We build demonstration benches for teaching laboratories and fit each one to the room that it stands in. Our customers want to show a raw hen's egg being picked up and set down unbroken, again and again, by a student with no training. For this we need a soft pneumatic egg gripper. It works by air from a hand syringe, since many of the benches have no compressed air and we want nothing electric near the student's hands.

The egg stands on the bench, pointed end up. The gripper hangs over it on a light thread that the student raises by hand, and comes down on the egg from above. It must then keep hold with nobody at the syringe. Other things stand close by, so its width matters both closed and open. The syringe stays on the bench while the gripper rises. Each bench is laid out differently, so the air connection must be a standard one that we can make up on site without tools.

It is used indoors, at room temperature, on clean dry shells.

| Item | Target or limit |
|---|---|
| Egg | 44 mm across at 24 mm above the bench, 55 mm tall, up to 65 g |
| Grip on a clean dry shell | at least 1.5 times the egg's weight |
| Force on the shell at any one contact | at most 0.5 N, even if the student pushes in too much air |
| Width, closed on the egg, without the air line | at most 95 mm |
| Width at any stage of opening | at most 120 mm |
| Lift | 90 mm |
| Hold with the syringe left alone | at least 1 minute |
| Pull that the suspension must bear | 4.5 N |
| Mass, with air fittings | at most 40 g |
| Supply | one 100 ml syringe, Luer lock to ISO 80369-7 |
| Volume | 50 a year |

**Design reasoning**

**What the shell allows**

A 65 g egg weighs 0.065 × 9.81 = 0.64 N, so the grip has to be good for 0.96 N. No single contact may press with more than 0.5 N. That rules out a suction cup on the crown of the egg, since it would put the whole 0.96 N through one place. The load has to be shared by fingers and carried by friction.

How many fingers? Their tips will bear a little above the egg's widest circle, where the shell leans about 4.6° inward. With a friction of 0.8, each newton of press then carries 0.80 − 0.08 = 0.72 N. Three fingers would need 0.45 N each, almost at the limit. Six need 0.22 N. I take six, 60° apart.

Tips that reached well under the widest circle would carry the egg instead of rubbing on it. Reaching 10 mm below it takes about 13 mm more on each finger, or 26 mm more across when open. I expect about 104 mm open as it is, so that would break the 120 mm limit. The fingers stay short: the star spans 90 mm along the middle of its lower layer, and the tips stop about 3 mm above the widest circle.

**Curled at rest, not flat**

A plastic hub with six separate fingers would need six more air joints, and a hub of 30 × 10 mm is about 8 g of plastic. One continuous rubber star needs neither. It has a chambered layer on top, and below that a stiffer sheet that keeps its length, so air in the chambers bends the fingers down.

The plain way is to cast it flat and let the air do all the closing. But I estimate that 13 kPa buys about 30° of free curl with a skin this thin, and that the skin balloons above 15 kPa. A flat star would have to turn 90° before it even touched the shell. So I cast all the layers in the closed curl. The vented fingers hang at 90° with their tips just on the egg, and the air has only to press.

The price is that something must open them. A second chambered star under the sheet does this. Air in the upper star grips; air in the lower star spreads the fingers flat and then curls them upward.

The curl has three parts: a level palm of 5 mm radius on top of the egg, a shoulder of 13 mm radius turning 61.5°, and a flank of 44 mm radius. At the end of the shoulder the gripping face stands about 2 mm clear of the shell, so the tip does the pressing.

**The three layers**

The upper star is platinum silicone of Shore A 10. Each finger has 11 chambers at a pitch of 4 mm, with ribs of 0.7 mm and a skin of 0.8 mm. Halfway along, the chamber has a section of about 190 mm², centred 5.3 mm off the sheet. At 13 kPa that gives 0.013 × 190 × 5.3 = 13 N mm. I estimate 0.28 N at the tip, on a lever of 24 mm, which uses 6.7 N mm. The rest goes into stretching rubber.

The strain limiter is PDMS of Shore A 50, 0.8 mm thick. Straightening it from the shoulder strains its surfaces by 0.4 / 18.4 = 2.2 %. Twice the thickness would double that and make it eight times as stiff in bending.

The lower star is the same soft silicone, 5 mm thick, with a closed gripping face of 1 mm. Its ribs are 0.6 to 0.7 mm under most of the shoulder, which has the most to unbend, and up to 1.3 mm further out.

At 50 a year I cast all three in printed moulds that are used again. Both stars are cast with their chambers open toward the limiter, which then closes them, so no core is trapped. The backs of the upper star overhang their feet, so its chambers have to stretch off their cores. The cores are six loose combs, and the soft rubber is peeled from them.

**Two airs through one tube**

Two separate tubes would mean two ports and twice the drag on a body this light. I use a bought double-lumen polyethylene catheter, 2 mm outside. It enters between two fingers. One bore opens through a side eye into a ring channel that feeds the upper chambers. The other ends at the tip in a central well, from which a 2 mm hole through the limiter leads to the lower star.

The port is cast at 1.3 mm, so the tube stretches it by about half, and that squeeze is the seal. Between well and ring the tube passes through 4 mm of rubber, which keeps the two airs apart. The port's sleeve runs out to 26 mm from the centre, so that its end stands free of the swelling backs. A bead of silicone goes round the tube there, but silicone hardly sticks to polyethylene and I don't count on it.

On the bench the catheter forks to two Luer hubs, which lead to a bought three-way tap. Turning the tap to the lower star shuts the upper star's air in, so the tap is the brake. A relief valve in the upper line lifts at 14 kPa, where I estimate 0.35 N at each tip. A second one, between the tap and the lower hub, is there to guard the lower star. The two look alike, and the lower star's valve in the upper line would let the student press too hard on the egg, so each must be marked with its star's name. The two hubs look alike too, and swapping them would do the same harm, so they need the same marks. None of these marks is in the model yet.

The tube lies slack. It has at least 277 mm between port and fork, and at full lift these are 207 mm apart.

**Hanging it**

A thread tied straight through Shore A 10 rubber would cut it. The loop passes through a polyester cloth patch of 8.5 mm, potted in a seat on the crown. At 4.5 N the patch sees 4.5 / 53 = 0.085 MPa.

**Putting it together**

The lower star lies on its mould's dome. The limiter is wetted with fresh silicone, set on at the centre, and its fingers are rolled down one by one, so that the film isn't wiped off. The upper star follows in the same way. Studs on both faces of the limiter, one at the centre and one near each fingertip, locate the layers. After the cure come the tube, its bead, then the anchor and its potting. Tap, valves and hubs lock together by hand, so tap and valves can be replaced. The bonded star can't be repaired; a leaking one is replaced.

In use, 37 ml into the lower star spreads the fingers. The star is lowered, the lower star emptied, and 35 ml goes into the upper. To let go, the syringe draws out 8 ml more than it put in, so that the backs can fold as the fingers open.

**Check against the brief**

- Egg of 44 × 55 mm: met in shape; the tips stand 43.5 mm across at rest. Other sizes of egg are not covered.
- Grip: to be tested. I estimate 6 × 0.28 × 0.72 = 1.2 N, or 1.9 times the weight. With a friction of 0.6 it falls to about 1.4 times, so a damp or greasy shell misses the target.
- Contact force: to be tested; 0.35 N estimated at the relief pressure. With the thread slack, the gripper's weight puts at most about 0.038 × 9.81 = 0.37 N on the crown.
- Width closed: to be tested. It is 74 mm at rest and an estimated 83 mm at 14 kPa.
- Width opening: to be tested; about 104 mm estimated when flat, and a few more just before, while the backs lean outward.
- Lift of 90 mm: met, with about 70 mm of tube to spare.
- Hold for 1 minute: to be tested. A tip loses about 0.07 N per kPa, so the whole upper line, with tap and valve, may lose only (0.28 − 0.222) / 0.07 = 0.8 kPa in the minute. Each star is inflated under water to show leaks. Then its whole upper line is filled and shut at the tap, and I reject a line that loses more than that.
- Suspension, 4.5 N: to be tested at the potting.
- Mass: to be weighed. I estimate 34 g and at most about 38 g, with 1.3 g for each of the two relief valves, which may leave less than 2 g to the limit.
- Supply: the Luer lock is met. The largest single charge is an estimated 63 ml of the 100, to be tested.
- Volume of 50 a year: met with reusable moulds, at about one star a week.
- Use again and again: not shown. The brief gives no number of lifts, so I have to ask for one and cycle a star that often.

Three weak spots stay open. If the upper star loses its air, the fingers only touch the egg and it drops, so no line may go out that fails the hold test. The skin balloons above 15 kPa, close to the upper valve's 14; I have to measure the scatter of both, and thicken the skin if they overlap. And the lower star's pressure hardly rises as it opens, so the six fingers may spread one after another; if that knocks the egg, the channels from the well must be narrowed to share the air evenly.

A fourth is the gravest. With no relief valve in the lower line, only the marks on the syringe would keep the student from pushing in too much, and the rubber could burst close to the hands. That line therefore has a valve of its own, but the need is missed until its setting is fixed. It must lie above the 28 kPa that opens the fingers and below the pressure at which the lower star balloons, which I don't know. Before release a test has to find that pressure, and prove that the valve lets the fingers open but lifts before the star balloons. The model has no figure for this setting yet.

design.py (build123d, millimetres) builds the pieces and their assembly, and ends with product, the parts list, where each made piece names the folder of its shop programs. Its other words: bodies: what moves as one, the first standing still; joins: how the copies of a body hold; joints: a tree, each at 0 in the pose drawn; after: joints that move first; holds_by: the pair that keeps a setting, or hand, or load; flexible: thin and springy; followers: pushed along until they touch; cables: drawn only; order: each copy with the way it comes from, and how far; show: about six seconds of the product at work; stands: false if it is held, hung or bolted down; mounted: what a wall, door or bench holds; comes_out: pulls right out; prop: only held or worked on; in_place: wound, tied or threaded where it sits; limbs: a latch, tab or flap that bends as part of its piece; yearly: how many are made in a year; spec: the ratings, loads, sizes and flows of such a product; drives: what moves each axis; tools: tool points with their payload.

FILE: design.py
import functools
import math

from build123d import *


# Soft starfish gripper: a strain limiter between two chambered stars of soft silicone, hung on a string. It is drawn closed on the egg.
# Air in the upper star curls the fingers down and grips. Air in the lower star spreads them flat, and then curls them the other way.

# Egg, standing on its blunt end
EGG_R = 22
EGG_WAIST = 24                  # height of its widest circle
EGG_CAP_R = 17.5                # arc over the pointed end
EGG_FLANK_R = 41                # arc from there down to the waist
EGG_GRAMS = 60
CAP_Z = EGG_WAIST + math.sqrt((EGG_FLANK_R - EGG_CAP_R) ** 2 - (EGG_FLANK_R - EGG_R) ** 2)
CAP_SLOPE = math.asin((EGG_FLANK_R - EGG_R) / (EGG_FLANK_R - EGG_CAP_R))
EGG_TOP = CAP_Z + EGG_CAP_R

# Layers, by their distance from the gripping face
LOWER_T = 5
LIMITER_T = 0.8
SOLE = 0
LOWER_BOND = SOLE + LOWER_T
UPPER_BOND = LOWER_BOND + LIMITER_T
APEX = EGG_TOP + UPPER_BOND     # top of the limiter

# Curl of the gripping face: a level palm, a shoulder that stands clear of the shell, and a flank whose tip presses on it
PALM = 5                        # from the centre to a finger's root
SHOULDER_R = 13
SHOULDER_TURN = math.radians(61.5)
FLANK_R = 44

# Star. These lengths run from the centre, along the middle of the lower star
FINGERS = 6
SECTOR = 360 / FINGERS
SPAN = 90
WIDEST = 20.5
FINGER_W = 18                   # up to there
TIP_W = 10.5
TIP_CENTRE = (SPAN - TIP_W) / 2
NOTCH_R = 0.7                   # between the fingers, so that they do not tear there
FRINGE = 0.3                    # the limiter stands out of the seam along the sides
SPUR = 1.2                      # and at the tips

# Studs on both faces of the limiter locate the stars: a pilot at the centre, and one in the channel at each fingertip
STUD_H = 0.8
STUD_PLAY = 0.2
STUD_LEAD = 0.3                 # taper on each side

# Air networks of both stars, rib over rib, open toward the limiter. These lengths run on the limiter, from the centre
CHAMBERS = 11
PITCH = 4
RIBS = [PALM + k * PITCH for k in range(CHAMBERS + 1)]
UPPER_RIB = 0.7                 # the bands in the skin
LOWER_RIB = [0.6, 0.6, 0.6, 0.6, 0.7, 1, 1.3, 1.3, 1.2, 1, 1]      # thin under the shoulder, which has most to unbend
UPPER_ROOF = 0.8
LOWER_ROOF = 1                  # the gripping face
RIM = 1.5                       # bonding rim round the lower chambers
HAUNCH = 0.2                    # the upper skin thickens by so much toward its rim
SEPTUM = 1                      # wall between the chambers of neighbouring fingers
CHANNEL_W = 2                   # through the foot of the ribs, on the finger's centre line
CHANNEL_H = 2
RING_R = 7.5                    # the ring channel joins the upper star's six first chambers
RING_H = 4.4
WELL_D = 5                      # at the centre of each star; both belong to the lower network
WELL_H = 3.5
PASSAGE_D = 2                   # through the limiter, from well to well

# Swollen back of a finger: its width, and its height over the limiter, at each rib
LOBE = [(13.5, 6.3), (17.5, 8.3), (20.3, 10.4), (21.8, 11.7), (22, 12.3), (21.5, 12.4), (20.5, 12.1), (19.2, 11.6), (17.7, 11), (16, 10.3), (13.8, 9.5), (10.5, 8.7)]
LOBE_TIP = [(49.8, 9, 8.6), (50.2, 6, 8.5)]      # length along the finger, width, height
BEAK_L = 1.3                    # the tip's outer corner is drawn out to a point
BEAK_SHARE = 0.25               # of the last section is left there
OVERHANG = 1                    # of the back beyond its foot, at the least
# Bulge of the skin over each chamber: it is taut over the crown, and faintly scalloped along the finger
BULGE = [0, 0, 0.1, 0.1, 0.2, 0.2, 0.2, 0.2, 0.2, 0.2, 0.2]
SINK = 0.5                      # a section reaches this far past the bond face, which trims it

# String anchor in the dimple of the crown
SEAT_D = 9
SEAT_Z = APEX + 5.5
SEAT_DEPTH = 1
CROWN_D = 12
PATCH_D = 8.5
PATCH_T = 0.5
EYE_D = 1.5                     # the patch's two holes
EYE_PITCH = 3
THREAD_D = 0.5
LOOP_W = 2                      # the thread's centre line is half a thread wider
LOOP_H = 5
RELIEF_D = 3.2                  # room for the loop under the patch
RELIEF_DEPTH = 0.6
POTTING_RISE = 0.8
HAND_Z = 250                    # where the string is held

# Air port
PORT_AZIMUTH = 2.5 * SECTOR     # in the crease behind the left finger
PORT_Z = APEX + 2.2
PORT_D = 1.3                    # it stays tight on the tube while air stretches the star
SLEEVE_D = 3.6
SLEEVE_END = 26                 # its end stands free of the swelling backs, and seals on the tube
BEAD_L = 2
PORT = Plane.XZ.rotated((0, 0, 180)).shift_origin((0, 0, PORT_Z))     # in the upper star, whose port points along y

# Air line, one tube with two bores: a double-lumen catheter of 6 French. One bore ends in an eye in the ring channel, the other in the well
TUBE_D = 2
TUBE_WALL = 0.2                 # also between the bores
TUBE_EYE = 1.2
TUBE_NOSE_D = 1                 # its tapered tip leads it into the port
TUBE_NOSE_L = 1.2
TUBE_START = WELL_D / 2 - 1 - TUBE_NOSE_L
TUBE_LEAVES = SLEEVE_END + 2 * BEAD_L
TUBE_ARC = [((-44, 22, 58.5), (-1, 0.3, -0.35)), ((-73, 28, 45.5), (-1, 0.2, -0.5))]
TUBE_BIGHT = ((-190, 130, TUBE_D / 2), (0, 1, 0))

# Its far end on the bench: a fork, from which each bore has a leg with a Luer hub
FORK_L = 12
FORK_T = 4
FORK_AT = (-130, 110, FORK_T / 2)      # where the tube enters
LEG_PITCH = 4
LEG_BORE = 1.2
HUB_L = 17

# Three-way tap and relief valves; they and the hubs join by the 6 % Luer lock of ISO 80369-7
LUER_TIP = 4
LUER_TAPER = 0.06
LUER_L = 7.5
LUER_IN = 6                     # how far the cones engage before they grip
LUER_WEDGE = 0.6                # the collar draws them on so much further, 0.04 tight
SOCKET_D = 6
LUG_D = 7.8
LUG_T = 0.8
LOCK_L = 4.5                    # the hub's thread, at the lugs' diameter
COLLAR_D = 10
COLLAR_BACK = 2.1               # the cone stands so far out of the collar
TAP_BORE = 2
TAP_ARM = 16                    # from the plug's axis to each mouth
BARREL_D = 9
BARREL_H = 11
BARREL_LOW = BARREL_H / 2       # of it below the bores
PLUG_D = 6
PLUG_PLAY = 0.03
HANDLE = (11, 2.4, 4.5)         # each of its three arms: long, thick, high
TAP_AT = Vector(-100, 0, BARREL_LOW)
VALVE_ARM = 13                  # from the relief valve's middle to each mouth
VALVE_D = 8                     # its spring case
VALVE_H = 14

# Work
PRESSURE = 0.13                 # bar in the upper star, from 35 ml of the syringe: it grips the egg, or curls an empty hand's tips to 120 degrees
PRESSURE_MOST = 0.14            # the relief valve lifts; the skin would balloon above 0.15
PRESSURE_OPEN = 0.28            # bar in the lower star: 37 ml spread the fingers flat, 104 across, and 63 ml curl the tips up by 30 degrees
TIP_FORCE = {PRESSURE: 0.28, PRESSURE_MOST: 0.35}      # N of a finger on the upright egg; at a friction of 0.8 the six hold 1.2 and 1.5 N
PAYLOAD = 0.065                 # kg
STRING_PULL = 4.5               # N: 2.5 times the sum of the most that the grip holds and the gripper's weight
LIFT = 90
KNUCKLE = RIBS[5]               # the middle of a finger's bending
TIP_TURN = (-30, 120)           # a tip's slope, from curled up, through flat at 0, to fully curled down

UPRIGHT = (Align.CENTER, Align.CENTER, Align.MIN)


def slope_at(length, layer):
    """A finger's slope at that length from the centre, measured in the layer that lies so far off the gripping face."""
    shoulder = SHOULDER_TURN * (SHOULDER_R + layer)
    bent = max(length - PALM, 0)
    return min(bent, shoulder) / (SHOULDER_R + layer) + max(bent - shoulder, 0) / (FLANK_R + layer)


def on_limiter(flat):
    """The length on the limiter that lies over that length of the lower star."""
    return flat + (UPPER_BOND - LOWER_T / 2) * slope_at(flat, LOWER_T / 2)


def on_flat(s):
    """The length of the lower star that lies under the length s on the limiter."""
    return s - (UPPER_BOND - LOWER_T / 2) * slope_at(s, UPPER_BOND)


def spine(s, off=UPPER_BOND):
    """Radius, height and slope at the length s along a finger, in the layer that lies off the gripping face by off."""
    slope = slope_at(s, UPPER_BOND)
    turn = min(slope, SHOULDER_TURN)
    x = min(s, PALM) + (SHOULDER_R - FLANK_R) * math.sin(turn) + (FLANK_R + off) * math.sin(slope)
    z = EGG_TOP - SHOULDER_R + (SHOULDER_R - FLANK_R) * math.cos(turn) + (FLANK_R + off) * math.cos(slope)
    return x, z, slope


REACH = on_limiter(SPAN / 2)


def across(s, off=UPPER_BOND):
    """The plane square to finger 1 at s: x across the finger, y out of its back."""
    x, z, slope = spine(s, off)
    return Plane((x, 0, z), x_dir=(0, 1, 0), z_dir=(math.cos(slope), 0, -math.sin(slope)))


def on_face(s, off=UPPER_BOND, way=1):
    """The plane that touches a layer of finger 1 at s: x across the finger, z out of its back (way 1) or its sole (way -1)."""
    cut = across(s, off)
    return Plane(cut.origin, x_dir=cut.x_dir, z_dir=way * cut.y_dir)


def all_round(solid):
    """Finger 1's solid, once for each finger."""
    return [solid.rotate(Axis.Z, k * SECTOR, transform=True) for k in range(FINGERS)]


def foot_width(s, wide):
    """Of the bond face under a back that is so wide."""
    taper = min(max(on_flat(s) - WIDEST, 0) / (TIP_CENTRE - WIDEST), 1)
    return min(FINGER_W - (FINGER_W - TIP_W) * taper, wide - 2 * OVERHANG)


@functools.cache
def arch(off):
    """All that lies under finger 1's layer at off, down to the bench."""
    root, blend = (PALM, EGG_TOP + off), spine(PALM + SHOULDER_TURN * (SHOULDER_R + UPPER_BOND), off)[:2]
    with BuildPart() as part:
        with BuildSketch(Plane.XZ):
            with BuildLine():
                shoulder = RadiusArc(root, blend, SHOULDER_R + off)
                flank = JernArc(blend, shoulder % 1, FLANK_R + off, math.degrees(SHOULDER_TURN) - 90)
                Polyline(flank @ 1, ((flank @ 1).X, 0), (-PALM, 0), (-PALM, root[1]), root)
            make_face()
        extrude(amount=SPAN / 2, both=True)
    return part.part


@functools.cache
def sector(inset=0):
    """Finger 1's sixth of the star, less inset on both sides."""
    half = math.radians(SECTOR / 2)
    start, far = inset / math.sin(half), 2 * REACH
    with BuildPart() as wedge:
        with BuildSketch():
            Polygon((start, 0), (start + far, -far * math.tan(half)), (start + far, far * math.tan(half)), align=None)
        extrude(amount=2 * APEX)
    return wedge.part


def tongue(margin=0, spur=0):
    """Finger 1's outline, which stands square through its layers; margin widens it all round, and spur lengthens it."""
    rows = [(PALM, FINGER_W + 2 * margin), (WIDEST, FINGER_W + 2 * margin), (TIP_CENTRE + spur, TIP_W + 2 * margin)]
    steps, deep = 6, UPPER_BOND + 2 * LIMITER_T
    with BuildPart() as part:
        for (start, w0), (end, w1) in zip(rows, rows[1:]):
            for k in range(steps + 1):
                with BuildSketch(across(on_limiter(start + (end - start) * k / steps), UPPER_BOND / 2)):
                    Rectangle(w0 + (w1 - w0) * k / steps, deep)
            loft()
        with Locations(on_face(on_limiter(end), UPPER_BOND / 2)):
            Cylinder(w1 / 2, deep + LIMITER_T)
    return part.part


@functools.cache
def plain_star(low, high, margin=0, spur=0):
    """The solid star between two layers: a palm, six fingers and their notches."""
    with BuildPart() as finger:
        add(tongue(margin, spur))
        add(arch(high), mode=Mode.INTERSECT)
        add(arch(low), mode=Mode.SUBTRACT)
        add(sector(), mode=Mode.INTERSECT)
    with BuildPart() as star:
        with BuildSketch(Plane.XY.offset(EGG_TOP + low)):
            RegularPolygon(PALM, FINGERS, major_radius=False, rotation=SECTOR / 2)
        extrude(amount=high - low)
        add(all_round(finger.part))
        with PolarLocations(FINGER_W + 2 * margin + NOTCH_R / 2, FINGERS, start_angle=SECTOR / 2):
            Cylinder(NOTCH_R, APEX, align=UPRIGHT, mode=Mode.SUBTRACT)
    return star.part


def stud(hole):
    """A tapered stud for a hole or slot of that width."""
    foot, root = (hole - STUD_PLAY) / 2, LIMITER_T / 4
    with BuildPart() as part:
        with Locations((0, 0, -root)):
            Cone(foot + STUD_LEAD * root / STUD_H, foot - STUD_LEAD, root + STUD_H, align=UPRIGHT)
    return part.part


def lobe_section(s, wide, high, roof=0):
    """The oval section of a finger's back; with roof, of the room in it, whose wall thickens to the rim below the belly."""
    drop = math.sqrt(1 - (foot_width(s, wide) / wide) ** 2)
    belly = high * drop / (1 + drop)
    half_w, half_h, haunch = wide / 2 - roof, high - belly - roof, HAUNCH if roof else 0
    sweep_to = math.acos((-SINK - belly) / half_h)
    side = []
    for k in range(1, 6):
        y, h = half_w * math.sin(sweep_to * k / 5), belly + half_h * math.cos(sweep_to * k / 5)
        side.append((y - haunch * (max(belly - h, 0) / (belly + SINK)) ** 2, h))
    with BuildSketch(across(s)) as section:
        with BuildLine():
            oval = Spline(*[(-y, h) for y, h in reversed(side)], (0, high - roof), *side)
            Line(oval @ 1, oval @ 0)
        make_face()
    return section.sketch


def band(k, roof=0):
    """Three sections from rib k to the next, the middle one bulged; with roof, of the chamber between their faces."""
    inset = UPPER_RIB / 2 / PITCH if roof else 0
    sections = []
    for share in (inset, 0.5, 1 - inset):
        wide, high = [a + share * (b - a) for a, b in zip(LOBE[k], LOBE[k + 1])]
        bulge = 4 * share * (1 - share) * BULGE[k]
        sections.append(lobe_section(RIBS[k] + share * PITCH, wide + 2 * bulge, high + bulge, roof))
    return sections


def feed_channel(low, high):
    """Finger 1's channel between two layers, from its first chamber to its last."""
    with BuildPart() as channel:
        for rib in RIBS[:-1]:
            with BuildSketch(across(rib + PITCH / 2, low)):
                Rectangle(CHANNEL_W, high - low, align=(Align.CENTER, Align.MIN))
        loft(ruled=True)
    return channel.part


def beak():
    """The back's last section, and the same shrunk toward its crest at the point."""
    s, _, high = LOBE_TIP[-1]
    end = lobe_section(*LOBE_TIP[-1])
    point = scale(end, BEAK_SHARE, about=across(s).from_local_coords((0, high)), mode=Mode.PRIVATE)
    return [end, point.translate(across(s).z_dir * BEAK_L)]


@functools.cache
def lobe():
    """The solid back of finger 1."""
    with BuildPart() as part:
        for k in range(CHAMBERS):
            loft(band(k))
        loft([lobe_section(*row) for row in [(RIBS[-1], *LOBE[-1]), *LOBE_TIP]])
        loft(beak())
        add(sector(), mode=Mode.INTERSECT)
    return part.part


@functools.cache
def port_sleeve():
    with BuildPart() as sleeve:
        with BuildSketch(PORT):
            Circle(SLEEVE_D / 2)
        extrude(amount=SLEEVE_END)
    return sleeve.part


@functools.cache
def upper_skin():
    """The upper star's outside: six lobes round the crown, which has the anchor's seat."""
    with BuildPart() as skin:
        add(all_round(lobe()))
        with Locations((0, 0, EGG_TOP)):
            Cylinder(CROWN_D / 2, SEAT_Z + SEAT_DEPTH - EGG_TOP, align=UPRIGHT)
        add(port_sleeve())
        with Locations((0, 0, SEAT_Z)):
            Cylinder(SEAT_D / 2, LOWER_T, align=UPRIGHT, mode=Mode.SUBTRACT)
            Cylinder(RELIEF_D / 2, 2 * RELIEF_DEPTH, mode=Mode.SUBTRACT)
    return skin.part


@functools.cache
def upper_chambers():
    """Finger 1's chambers in the upper star, and the channel through their ribs."""
    with BuildPart() as chambers:
        for k in range(CHAMBERS):
            loft(band(k, UPPER_ROOF))
        add(feed_channel(UPPER_BOND - LIMITER_T, UPPER_BOND + CHANNEL_H))
        add(sector(SEPTUM / 2), mode=Mode.INTERSECT)
    return chambers.part


def ring_and_well():
    with BuildPart() as hollows:
        with BuildSketch(Plane.XY.offset(APEX - SINK / 2)):
            Circle(RING_R + CHANNEL_W / 2)
            Circle(RING_R - CHANNEL_W / 2, mode=Mode.SUBTRACT)
        extrude(amount=SINK / 2 + RING_H)
        with Locations((0, 0, APEX - SINK)):
            Cylinder(WELL_D / 2, SINK + WELL_H, align=UPRIGHT)
    return hollows.part


def upper_air():
    """The hollows of the upper star."""
    with BuildPart() as air:
        add(all_round(upper_chambers()))
        add(port_sleeve(), mode=Mode.SUBTRACT)
        add(ring_and_well())
    return air.part


@functools.cache
def lower_air():
    """The hollows of the lower star: the well, and in each finger the chambers and the channel through their ribs."""
    floor = EGG_TOP + LOWER_BOND
    with BuildPart() as chambers:
        add(tongue(-RIM))
        add(arch(LOWER_BOND + SINK), mode=Mode.INTERSECT)
        add(arch(SOLE + LOWER_ROOF), mode=Mode.SUBTRACT)
        add(sector(SEPTUM / 2), mode=Mode.INTERSECT)
        for rib, thick in zip(RIBS, LOWER_RIB):
            with Locations(on_face(rib, LOWER_BOND)):
                Box(FINGER_W, thick, 2 * LOWER_T, mode=Mode.SUBTRACT)
        add(feed_channel(LOWER_BOND - CHANNEL_H, UPPER_BOND))
        with Locations((WELL_D / 3, 0, floor - CHANNEL_H)):
            Box(PITCH, CHANNEL_W, CHANNEL_H + LIMITER_T, align=(Align.MIN, Align.CENTER, Align.MIN))
    with BuildPart() as air:
        with Locations((0, 0, floor - WELL_H)):
            Cylinder(WELL_D / 2, WELL_H + LIMITER_T, align=UPRIGHT)
        add(all_round(chambers.part))
    return air.part


@functools.cache
def dome(off):
    """All that lies under the layer at off: six arches, so that no layer can turn on another."""
    with BuildPart() as sixth:
        add(arch(off))
        add(sector(), mode=Mode.INTERSECT)
    with BuildPart() as part:
        add(all_round(sixth.part))
    return part.part


def make_upper_star():
    """Platinum silicone, Shore A 10. Its 66 chambers are open toward the limiter, and curl the fingers down."""
    with BuildPart() as star:
        add(upper_skin())
        add(upper_air(), mode=Mode.SUBTRACT)
        add(dome(UPPER_BOND), mode=Mode.SUBTRACT)
        with BuildSketch(PORT):
            Circle(PORT_D / 2)
        extrude(amount=REACH, mode=Mode.SUBTRACT)
    return star.part


def make_strain_limiter():
    """PDMS, Shore A 50. It closes the chambers of both stars, and its studs locate them."""
    with BuildPart() as star:
        add(plain_star(LOWER_BOND, UPPER_BOND, FRINGE, SPUR - FRINGE))
        for face, way in ((UPPER_BOND, 1), (LOWER_BOND, -1)):
            with Locations(on_face(0, face, way)):
                add(stud(WELL_D))
            with PolarLocations(0, FINGERS), Locations(on_face(RIBS[-2], face, way)):
                add(stud(CHANNEL_W))
        Cylinder(PASSAGE_D / 2, 2 * APEX, align=UPRIGHT, mode=Mode.SUBTRACT)
    return star.part


def make_lower_star():
    """Platinum silicone, Shore A 10. Its gripping face is closed; its 66 chambers are open toward the limiter, and spread the fingers."""
    with BuildPart() as star:
        add(plain_star(SOLE, LOWER_BOND))
        add(lower_air(), mode=Mode.SUBTRACT)
    return star.part


def make_anchor_patch():
    """Polyester cloth that spreads the string's pull over the crown"""
    with BuildPart() as patch:
        with BuildSketch():
            Circle(PATCH_D / 2)
            with GridLocations(0, EYE_PITCH, 1, 2):
                Circle(EYE_D / 2, mode=Mode.SUBTRACT)
        extrude(amount=PATCH_T)
    return patch.part


def make_thread_loop():
    """Tied through the patch's two holes; z = 0 is the patch's underside. The knot is left out"""
    low, high, half = -THREAD_D / 2, LOOP_H - THREAD_D / 2, LOOP_W / 2 + THREAD_D / 4
    with BuildPart() as loop:
        with BuildLine(Plane.YZ) as path:
            FilletPolyline((-half, low), (half, low), (half, high), (-half, high), radius=0.8 * THREAD_D, close=True)
        with BuildSketch(Plane.XZ.shift_origin((0, 0, low))):
            Circle(THREAD_D / 2)
        sweep(path=path.wire())
    return loop.part


def make_potting():
    """Silicone poured into the seat. It soaks through the patch and fills the room round the loop"""
    with BuildPart() as potting:
        with BuildSketch(Plane.XZ):
            with BuildLine():
                Polyline((0, SEAT_DEPTH + POTTING_RISE), (0, -RELIEF_DEPTH), (RELIEF_D / 2, -RELIEF_DEPTH), (RELIEF_D / 2, 0), (SEAT_D / 2, 0), (SEAT_D / 2, SEAT_DEPTH))
                TangentArc((0, SEAT_DEPTH + POTTING_RISE), (SEAT_D / 2, SEAT_DEPTH), tangent=(1, 0))
            make_face()
        revolve(axis=Axis.Z)
        add(make_anchor_patch(), mode=Mode.SUBTRACT)
        add(make_thread_loop(), mode=Mode.SUBTRACT)
    return potting.part


def make_sealing_bead():
    """Silicone cured round the tube where it leaves the port"""
    with BuildPart() as bead:
        Cone(SLEEVE_D / 2, TUBE_D / 2 + 0.2, BEAD_L, align=UPRIGHT)
        Cylinder(TUBE_D / 2, BEAD_L, align=UPRIGHT, mode=Mode.SUBTRACT)
    return bead.part


def in_port(r):
    """The point on the port's axis at the radius r."""
    return Vector(r, 0, PORT_Z).rotate(Axis.Z, PORT_AZIMUTH)


def make_tube_end():
    """The length of the air tube that the port grips, along z from its tip. The slack rest of the same tube is listed under cables"""
    length, eye = TUBE_LEAVES - TUBE_START, RING_R - TUBE_START
    with BuildPart() as tube:
        Cone(TUBE_NOSE_D / 2, TUBE_D / 2, TUBE_NOSE_L, align=UPRIGHT)
        with Locations((0, 0, TUBE_NOSE_L)):
            Cylinder(TUBE_D / 2, length - TUBE_NOSE_L, align=UPRIGHT)
        for side, start in ((Plane.YZ, 0), (Plane.ZY, eye - TUBE_EYE)):
            with BuildSketch(Plane.XY.offset(start)):
                Circle(TUBE_D / 2 - TUBE_WALL)
                split(bisect_by=side.offset(TUBE_WALL / 2))
            extrude(amount=length, mode=Mode.SUBTRACT)
        with BuildSketch(Plane.ZY.shift_origin((0, 0, eye)).offset(TUBE_WALL)):
            Circle(TUBE_EYE / 2)
        extrude(amount=TUBE_D, mode=Mode.SUBTRACT)
    return tube.part


def make_tube_fork():
    """Moulded on the tube, which enters at the origin; the two legs leave along y. The bores in it are left out"""
    with BuildPart() as fork:
        with BuildSketch(Plane.XZ):
            SlotOverall(FORK_T + TUBE_D / 2, FORK_T)
        with BuildSketch(Plane.XZ.offset(-FORK_L)):
            SlotCenterToCenter(LEG_PITCH, FORK_T)
        loft()
    return fork.part


def luer_r(depth):
    """Radius of the Luer cone at that distance from its tip."""
    return (LUER_TIP + LUER_TAPER * depth) / 2


def make_tube_hub():
    """A threaded Luer socket, along y from the end of its leg."""
    with BuildPart() as hub:
        with BuildSketch():
            Polygon((LEG_BORE / 2, 0), (LUER_TIP / 2 - 0.5, 0), (SOCKET_D / 2, HUB_L - LUER_L - 2),
                    (SOCKET_D / 2, HUB_L - LOCK_L), (LUG_D / 2, HUB_L - LOCK_L), (LUG_D / 2, HUB_L), (luer_r(LUER_IN), HUB_L),
                    (luer_r(LUER_IN - LUER_L), HUB_L - LUER_L), (LEG_BORE / 2, HUB_L - LUER_L - 2), align=None)
        revolve(axis=Axis.Y)
    return hub.part


def luer_socket(arm):
    """An arm along y that ends in a Luer socket with its lugs."""
    with BuildPart() as socket:
        with BuildSketch():
            Polygon((0, 0), (SOCKET_D / 2, 0), (SOCKET_D / 2, arm - LUG_T), (LUG_D / 2, arm - LUG_T), (LUG_D / 2, arm),
                    (luer_r(LUER_IN), arm), (luer_r(LUER_IN - LUER_L), arm - LUER_L), (0, arm - LUER_L), align=None)
        revolve(axis=Axis.Y)
    return socket.part


def luer_cone(arm):
    """An arm along -y that ends in a Luer cone in its lock collar."""
    with BuildPart() as cone:
        with BuildSketch():
            Polygon((0, 0), (0, -arm), (luer_r(0), -arm), (luer_r(LUER_L), LUER_L - arm), (LUG_D / 2, LUER_L - arm),
                    (LUG_D / 2, COLLAR_BACK - arm), (COLLAR_D / 2, COLLAR_BACK - arm), (COLLAR_D / 2, LUER_L + 1 - arm),
                    (SOCKET_D / 2, LUER_L + 1 - arm), (SOCKET_D / 2, 0), align=None)
        revolve(axis=Axis.Y)
    return cone.part


def make_tap_body():
    """A Luer socket toward +y for the syringe, and Luer cones toward -y for the upper star and toward +x for the lower."""
    with BuildPart() as body:
        add(luer_socket(TAP_ARM))
        with PolarLocations(0, 2, angular_range=180):
            add(luer_cone(TAP_ARM))
        with Locations((0, 0, -BARREL_LOW)):
            Cylinder(BARREL_D / 2, BARREL_H, align=UPRIGHT)
            Cylinder(PLUG_D / 2, BARREL_H, align=UPRIGHT, mode=Mode.SUBTRACT)
        for way in (Plane.XZ, Plane.ZX, Plane.YZ):
            with BuildSketch(way):
                Circle(TAP_BORE / 2)
            extrude(amount=TAP_ARM, mode=Mode.SUBTRACT)
    return body.part


def make_relief_valve():
    """A tee in the upper star's line. The sprung poppet in its upright case is left out"""
    with BuildPart() as valve:
        add(luer_cone(VALVE_ARM))
        add(luer_socket(VALVE_ARM))
        with Locations((0, 0, -VALVE_D / 2)):
            Cylinder(VALVE_D / 2, VALVE_H, align=UPRIGHT)
        with BuildSketch(Plane.XZ):
            Circle(TAP_BORE / 2)
        extrude(amount=VALVE_ARM, both=True, mode=Mode.SUBTRACT)
    return valve.part


def make_opening_relief_valve():
    """The same tee in the lower star's line, with a stronger spring"""
    return make_relief_valve()


def make_tap_plug():
    """Its three arms point along its three bores. As drawn its blind side shuts the upper star's air in."""
    long, thick, high = HANDLE
    top = BARREL_H - BARREL_LOW
    with BuildPart() as plug:
        with Locations((0, 0, -BARREL_LOW)):
            Cylinder((PLUG_D - PLUG_PLAY) / 2, BARREL_H, align=UPRIGHT)
        with BuildSketch(Plane.XY.offset(top)):
            Circle(BARREL_D / 2 - 0.5)
            with PolarLocations(long / 2, 3, angular_range=270):
                SlotOverall(long, thick)
        extrude(amount=high)
        for way in (Plane.YZ, Plane.ZX, Plane.ZY):
            with BuildSketch(way):
                Circle(TAP_BORE / 2)
            extrude(amount=PLUG_D, mode=Mode.SUBTRACT)
    return plug.part


def make_egg():
    blend = (EGG_CAP_R * math.sin(CAP_SLOPE), CAP_Z + EGG_CAP_R * math.cos(CAP_SLOPE))
    with BuildPart() as egg:
        with BuildSketch(Plane.XZ):
            with BuildLine():
                RadiusArc((0, EGG_TOP), blend, EGG_CAP_R)
                RadiusArc(blend, (EGG_R, EGG_WAIST), EGG_FLANK_R)
                EllipticalCenterArc((0, EGG_WAIST), EGG_R, EGG_WAIST, start_angle=270, arc_size=90)
                Line((0, 0), (0, EGG_TOP))
            make_face()
        revolve(axis=Axis.Z)
    return egg.part


STAR_TURN = PORT_AZIMUTH - 90
OUTWARD = in_port(1) - in_port(0)
TUBE_PLACE = Plane(in_port(TUBE_START), x_dir=(0, 0, 1), z_dir=OUTWARD)
LUER_LAP = LUER_IN + LUER_WEDGE
VALVE_AT = TAP_AT + (0, TAP_ARM - LUER_LAP + VALVE_ARM, 0)
UPPER_HUB = VALVE_AT + (0, VALVE_ARM - LUER_LAP + HUB_L, 0)
OPENING_VALVE_AT = TAP_AT - (TAP_ARM - LUER_LAP + VALVE_ARM, 0, 0)
LOWER_HUB = OPENING_VALVE_AT - (VALVE_ARM - LUER_LAP + HUB_L, 0, 0)
LEG_BIGHT = (LOWER_HUB + (-20, 20, FORK_T / 2 - BARREL_LOW), (0, -1, 0))     # the lower leg swings out here, to turn into its hub without a kink

if __name__ == "__main__":
    assembly = Compound(children=[
        Rot(0, 0, STAR_TURN) * make_upper_star(),  # Upper star-1
        Rot(0, 0, STAR_TURN) * make_strain_limiter(),  # Strain limiter-1
        Rot(0, 0, STAR_TURN) * make_lower_star(),  # Lower star-1
        Pos(0, 0, SEAT_Z) * make_anchor_patch(),  # Anchor patch-1
        Pos(0, 0, SEAT_Z) * make_thread_loop(),  # Thread loop-1
        Pos(0, 0, SEAT_Z) * make_potting(),  # Potting-1
        Location(Plane(in_port(SLEEVE_END), z_dir=OUTWARD)) * make_sealing_bead(),  # Sealing bead-1
        Location(TUBE_PLACE) * make_tube_end(),  # Tube end-1
        Location(FORK_AT, (0, 0, 180)) * make_tube_fork(),  # Tube fork-1
        Location(UPPER_HUB, (0, 0, 180)) * make_tube_hub(),  # Tube hub-1
        Location(LOWER_HUB, (0, 0, -90)) * make_tube_hub(),  # Tube hub-2
        Location(TAP_AT, (0, 0, 180)) * make_tap_body(),  # Tap body-1
        Location(TAP_AT, (0, 0, 180)) * make_tap_plug(),  # Tap plug-1
        Location(VALVE_AT, (0, 0, 180)) * make_relief_valve(),  # Relief valve-1
        Location(OPENING_VALVE_AT, (0, 0, -90)) * make_opening_relief_valve(),  # Opening relief valve-1
        Location() * make_egg(),  # Egg-1
    ])

KNUCKLE_R, KNUCKLE_Z, _ = spine(KNUCKLE)
PIVOT_OFF = (6.8, 0, 2.7)       # from the limiter into the middle of the hollow back, which folds there
PIVOT = Vector(KNUCKLE_R, 0, KNUCKLE_Z) + PIVOT_OFF
FLAT = round(math.degrees(spine(REACH)[2]))
CURLED, REVERSED = FLAT - TIP_TURN[1], FLAT - TIP_TURN[0]
BACK = "chambered finger"
CLEFT_Z = KNUCKLE_Z - 2         # below it the fingers of the lower star are apart
# A layer's limb is what hangs below the knuckle. Each row: the star, the half width of fingers 1 and 4, beyond which the other four lie,
# and the height below which all bend
LAYERS = {BACK: ("Upper star-1", max(LOBE)[0] / 2 + OVERHANG, KNUCKLE_Z),
          "limiter": ("Strain limiter-1", FINGER_W / 2 + 2 * FRINGE, CLEFT_Z),
          "sole": ("Lower star-1", FINGER_W / 2 + FRINGE / 2, CLEFT_Z)}


def limb(layer, k):
    """A finger has its whole range when the hand is empty."""
    copy, half, top = LAYERS[layer]
    x, y = [((0, REACH), (-half, half)), ((0, REACH), (half, REACH)), ((-REACH, 0), (half, REACH))][k % 3]
    if k >= 3:
        x, y = (-x[1], -x[0]), (-y[1], -y[0])
    azimuth = STAR_TURN + k * SECTOR
    return {"name": f"{layer} {k + 1}", "of": copy, "box": [[x[0], y[0], 0], [x[1], y[1], top]],
            "at": PIVOT.rotate(Axis.Z, azimuth), "axis": Vector(0, -1, 0).rotate(Axis.Z, azimuth),
            "range": [CURLED, REVERSED], "after": {"egg": LIFT / 2}}


def fingers(angle):
    return {f"{BACK} {k + 1}": angle for k in range(FINGERS)}


def moment(bar):
    """N m at the knuckle that a finger brings to bear on the shell."""
    return round(TIP_FORCE[bar] * (KNUCKLE_Z - spine(REACH)[1]) / 1000, 3)


MILKY = "translucent #f7f2e4 silicone"
LOOP_TOP = SEAT_Z + LOOP_H - 1.5 * THREAD_D
SUPPLY = TAP_AT - (0, TAP_ARM - 1, 0)
# Each network: its pressure, the mouth of its bore in the tube's end, and finger 1's last chamber
NETWORKS = [(bar, TUBE_PLACE.from_local_coords((side * (TUBE_D - TUBE_WALL) / 4, 0, TUBE_LEAVES - TUBE_START - 1)), across(RIBS[-1] - PITCH / 2, layer).origin)
            for bar, side, layer in ((PRESSURE_MOST, -1, UPPER_BOND + LOBE[-1][1] / 2), (PRESSURE_OPEN, 1, (LOWER_ROOF + LOWER_BOND) / 2))]

product = {
    "name": "Soft pneumatic egg gripper",
    "yearly": 50,
    "pieces": {
        "Upper star": {"folder": "upper_star", "material": "silicone", "finish": MILKY, "flexible": True},
        "Strain limiter": {"folder": "strain_limiter", "material": "silicone", "finish": "clear silicone"},
        "Lower star": {"folder": "lower_star", "material": "silicone", "finish": MILKY},
        "Anchor patch": {"folder": "anchor_patch", "material": "fabric", "finish": "white"},
        "Thread loop": {"bought": "polyester thread 0.5, tied in a loop", "material": "polyester thread", "finish": "white", "grams": 0.01},
        "Potting": {"bought": "platinum silicone potting compound, 0.1 ml", "material": "silicone", "finish": MILKY, "grams": 0.1},
        "Sealing bead": {"bought": "silicone sealant, one drop", "material": "silicone", "finish": MILKY, "grams": 0.01},
        "Tube end": {"bought": "tip of the double-lumen polyethylene catheter, 6 French", "material": "LDPE", "finish": "clear", "grams": 0.03},
        "Tube fork": {"bought": "fork of the double-lumen polyethylene catheter, 6 French", "material": "LDPE", "finish": "clear", "grams": 0.2},
        "Tube hub": {"bought": "Luer lock hub of the double-lumen polyethylene catheter, 6 French", "material": "PP", "finish": "clear", "grams": 0.3},
        "Tap body": {"bought": "three-way Luer lock stopcock valve", "material": "PC", "finish": "clear", "grams": 1.5},
        "Tap plug": {"bought": "three-way Luer lock stopcock valve", "material": "HDPE", "finish": "white plastic", "grams": 0.7},
        "Relief valve": {"bought": f"Luer lock tee pressure relief valve, lifts at {PRESSURE_MOST} bar (2 psi)", "material": "PC", "finish": "clear", "grams": 1.3},
        "Opening relief valve": {"bought": f"Luer lock tee pressure relief valve, lifts above {PRESSURE_OPEN} bar, setting to be found by test", "material": "PC", "finish": "clear", "grams": 1.3},
        "Egg": {"bought": "hen's egg", "prop": True, "finish": "#d9935a paint", "grams": EGG_GRAMS},
    },
    "bodies": {"bench": ["Tap body-1", "Relief valve-1", "Opening relief valve-1", "Tube hub-1", "Tube hub-2", "Tube fork-1"],
               "plug": ["Tap plug-1"],
               "gripper": ["Upper star-1", "Strain limiter-1", "Lower star-1", "Anchor patch-1", "Thread loop-1", "Potting-1", "Sealing bead-1", "Tube end-1"],
               "egg": ["Egg-1"]},
    # Silicone is bonded to silicone by a film of the fresh compound, 0.1 thick and cured cold; the film is left out
    "joins": [["Upper star-1", "Strain limiter-1", "glue"], ["Lower star-1", "Strain limiter-1", "glue"],
              ["Potting-1", "Upper star-1", "glue"], ["Thread loop-1", "Anchor patch-1", "tie"],
              ["Tube end-1", "Upper star-1", "press"], ["Sealing bead-1", "Upper star-1", "glue"],
              # Luer tapers, which the collar's two-start thread draws in and locks
              ["Relief valve-1", "Tap body-1", "press"], ["Tube hub-1", "Relief valve-1", "press"], ["Opening relief valve-1", "Tap body-1", "press"], ["Tube hub-2", "Opening relief valve-1", "press"]],
    "joints": [
        # A hand holds the string and raises it; the string keeps its length and isn't paid in
        {"name": "lift", "type": "cord", "on": "bench", "moves": "gripper", "at": [0, 0, HAND_Z], "axis": [0, 0, -1], "range": [-LIFT, 0], "holds_by": "hand"},
        # 0 shuts the upper star and joins the syringe to the lower, 90 shuts the lower and joins it to the upper, -90 opens both to the socket
        {"name": "tap", "type": "hinge", "on": "bench", "moves": "plug", "at": TAP_AT, "axis": [0, 0, 1], "range": [-90, 90], "holds_by": ["Tap body-1", "Tap plug-1"]},
        # No guide, but the egg's way out of the hand: friction holds it only at 0 and under pressure, else it stands on the bench
        {"name": "egg", "type": "slide", "on": "gripper", "moves": "egg", "at": [0, 0, EGG_WAIST], "axis": [0, 0, -1], "range": [0, LIFT / 2], "comes_out": True,
         "holds_by": ["Lower star-1", "Egg-1"], "after": {"lift": -LIFT, **fingers(FLAT)}},
    ],
    "limbs": [limb(layer, k) for layer in LAYERS for k in (0, 3, 1, 2, 4, 5)],
    "followers": [{"joint": f"{layer} {k + 1}", "between": [f"{layer} {k + 1}", f"{over} {k + 1}"], "toward": 1}
                  for over, layer in ((BACK, "limiter"), ("limiter", "sole")) for k in range(FINGERS)],
    # Each finger is double-acting: the upper chambers drive it from 0 to CURLED, the lower ones from 0 to REVERSED.
    "drives": [{"joint": f"{BACK} {k + 1}", "by": ["Upper star-1", f"{BACK} {k + 1}"], "rated": moment(PRESSURE), "peak": moment(PRESSURE_MOST), "speed": 60} for k in range(FINGERS)],
    "tools": [{"on": "Lower star-1", "at": [0, 0, spine(REACH)[1]], "payload_kg": PAYLOAD}],
    # Supply: air from a 100 ml syringe on the tap's socket, which pushes it in and draws it out again. The tap leads it through the relief valve,
    # one bore and the ring channel to the upper star, or through the opening relief valve, the other bore and the wells to the lower. Nothing is electric; the tap is brake and stop.
    # To let go, the syringe draws 8 ml more out of the upper star than it put in, so that the backs can fold as the lower star is filled.
    # The string is one thread, doubled through the loop. The tube's bight lies loose and leaves the bench in the lift
    "cables": [
        *[{"d": THREAD_D, "finish": "white", "through": [["bench", [side * 0.8, 0, HAND_Z], [0, 0, -1]], ["gripper", [side * THREAD_D, 0, LOOP_TOP], [0, 0, -1]]]} for side in (-1, 1)],
        {"d": TUBE_D, "finish": "clear", "through": [["gripper", in_port(TUBE_LEAVES), OUTWARD], *[["gripper", *place] for place in TUBE_ARC],
                                                     ["bench", *TUBE_BIGHT], ["bench", FORK_AT, [0, -1, 0]]]},
        *[{"d": TUBE_D, "finish": "clear", "through": [["bench", Vector(FORK_AT) + (side * LEG_PITCH / 2, -FORK_L, 0), [0, -1, 0]], *bights, ["bench", hub, way]]}
          for side, bights, hub, way in ((1, [], UPPER_HUB, [0, -1, 0]), (-1, [["bench", *LEG_BIGHT]], LOWER_HUB, [1, 0, 0]))],
    ],
    # The lower star lies on its mould's dome until both seams have cured. Each further layer is set on at its centre with its fingers
    # turned back, and these are rolled down one by one onto their studs, so that no film is wiped off
    "order": [
        {"put": ["Lower star-1"]},
        {"put": ["Strain limiter-1"], "from": [0, 0, 1], "travel": 40},
        {"put": ["Upper star-1"], "from": [0, 0, 1], "travel": 40},
        {"put": ["Tube end-1"], "from": OUTWARD, "travel": TUBE_LEAVES},
        {"put": ["Sealing bead-1"], "in_place": "poured"},
        {"group": "anchor", "steps": [{"put": ["Anchor patch-1"]}, {"put": ["Thread loop-1"], "in_place": "tied"}]},
        {"put": ["@anchor"], "from": [0, 0, 1], "travel": 10},
        {"put": ["Potting-1"], "in_place": "poured"},
        {"put": ["Tap body-1", "Tap plug-1"], "from": [0, 0, 1], "travel": BARREL_H},
        {"put": ["Relief valve-1"], "from": [0, 1, 0], "travel": 2 * LUER_IN},
        {"put": ["Opening relief valve-1"], "from": [-1, 0, 0], "travel": 2 * LUER_IN},
        {"put": ["Tube hub-1"], "from": [0, 1, 0], "travel": 2 * LUER_IN},
        {"put": ["Tube hub-2"], "from": [-1, 0, 0], "travel": 2 * LUER_IN},
        {"put": ["Tube fork-1"], "from": [0, 0, 1], "travel": FORK_T},
        {"put": ["Egg-1"], "from": [0, 0, -1], "travel": 40},
    ],
    "show": [
        {"move": {"tap": 90}, "seconds": 0.2},
        {"move": {"tap": 0}, "seconds": 0.2},
        {"move": fingers(FLAT), "seconds": 1.5},
        {"move": {"lift": -LIFT / 2, "egg": LIFT / 2, **fingers(REVERSED)}, "seconds": 0.7},
        {"move": {"lift": 0, "egg": 0, **fingers(FLAT)}, "seconds": 0.7},
        {"move": fingers(0), "seconds": 1.5},
        {"move": {"tap": 90}, "seconds": 0.2},
        {"move": {"tap": 0}, "seconds": 0.3},
        {"move": {"lift": -LIFT}, "seconds": 1.2},
        {"move": {"lift": 0}, "seconds": 1},
    ],
    "stands": False,
    "mounted": ["Tap body-1"],      # it lies on the bench, locked to the syringe, and isn't fastened down
    "spec": {"grams": 34,
             "loads": [{"in": "Upper star-1", "bar": PRESSURE_MOST}, {"in": "Lower star-1", "bar": PRESSURE_OPEN}, {"on": "Thread loop-1", "newtons": STRING_PULL, "way": [0, 0, 1]}],
             "flows": [{"of": "air", "bar": PRESSURE_MOST, "in": SUPPLY, "out": UPPER_HUB - (0, 1, 0), "open": {"tap": 90}, "shut": {"tap": 0}, "bore": 0.8},
                       {"of": "air", "bar": PRESSURE_OPEN, "in": SUPPLY, "out": LOWER_HUB + (1, 0, 0), "open": {"tap": 0}, "shut": {"tap": 90}, "bore": 0.8},
                       *[{"of": "air", "bar": bar, "in": mouth, "out": chamber.rotate(Axis.Z, k * SECTOR), "bore": 0.6} for bar, mouth, chamber in NETWORKS for k in range(FINGERS)]]},
}
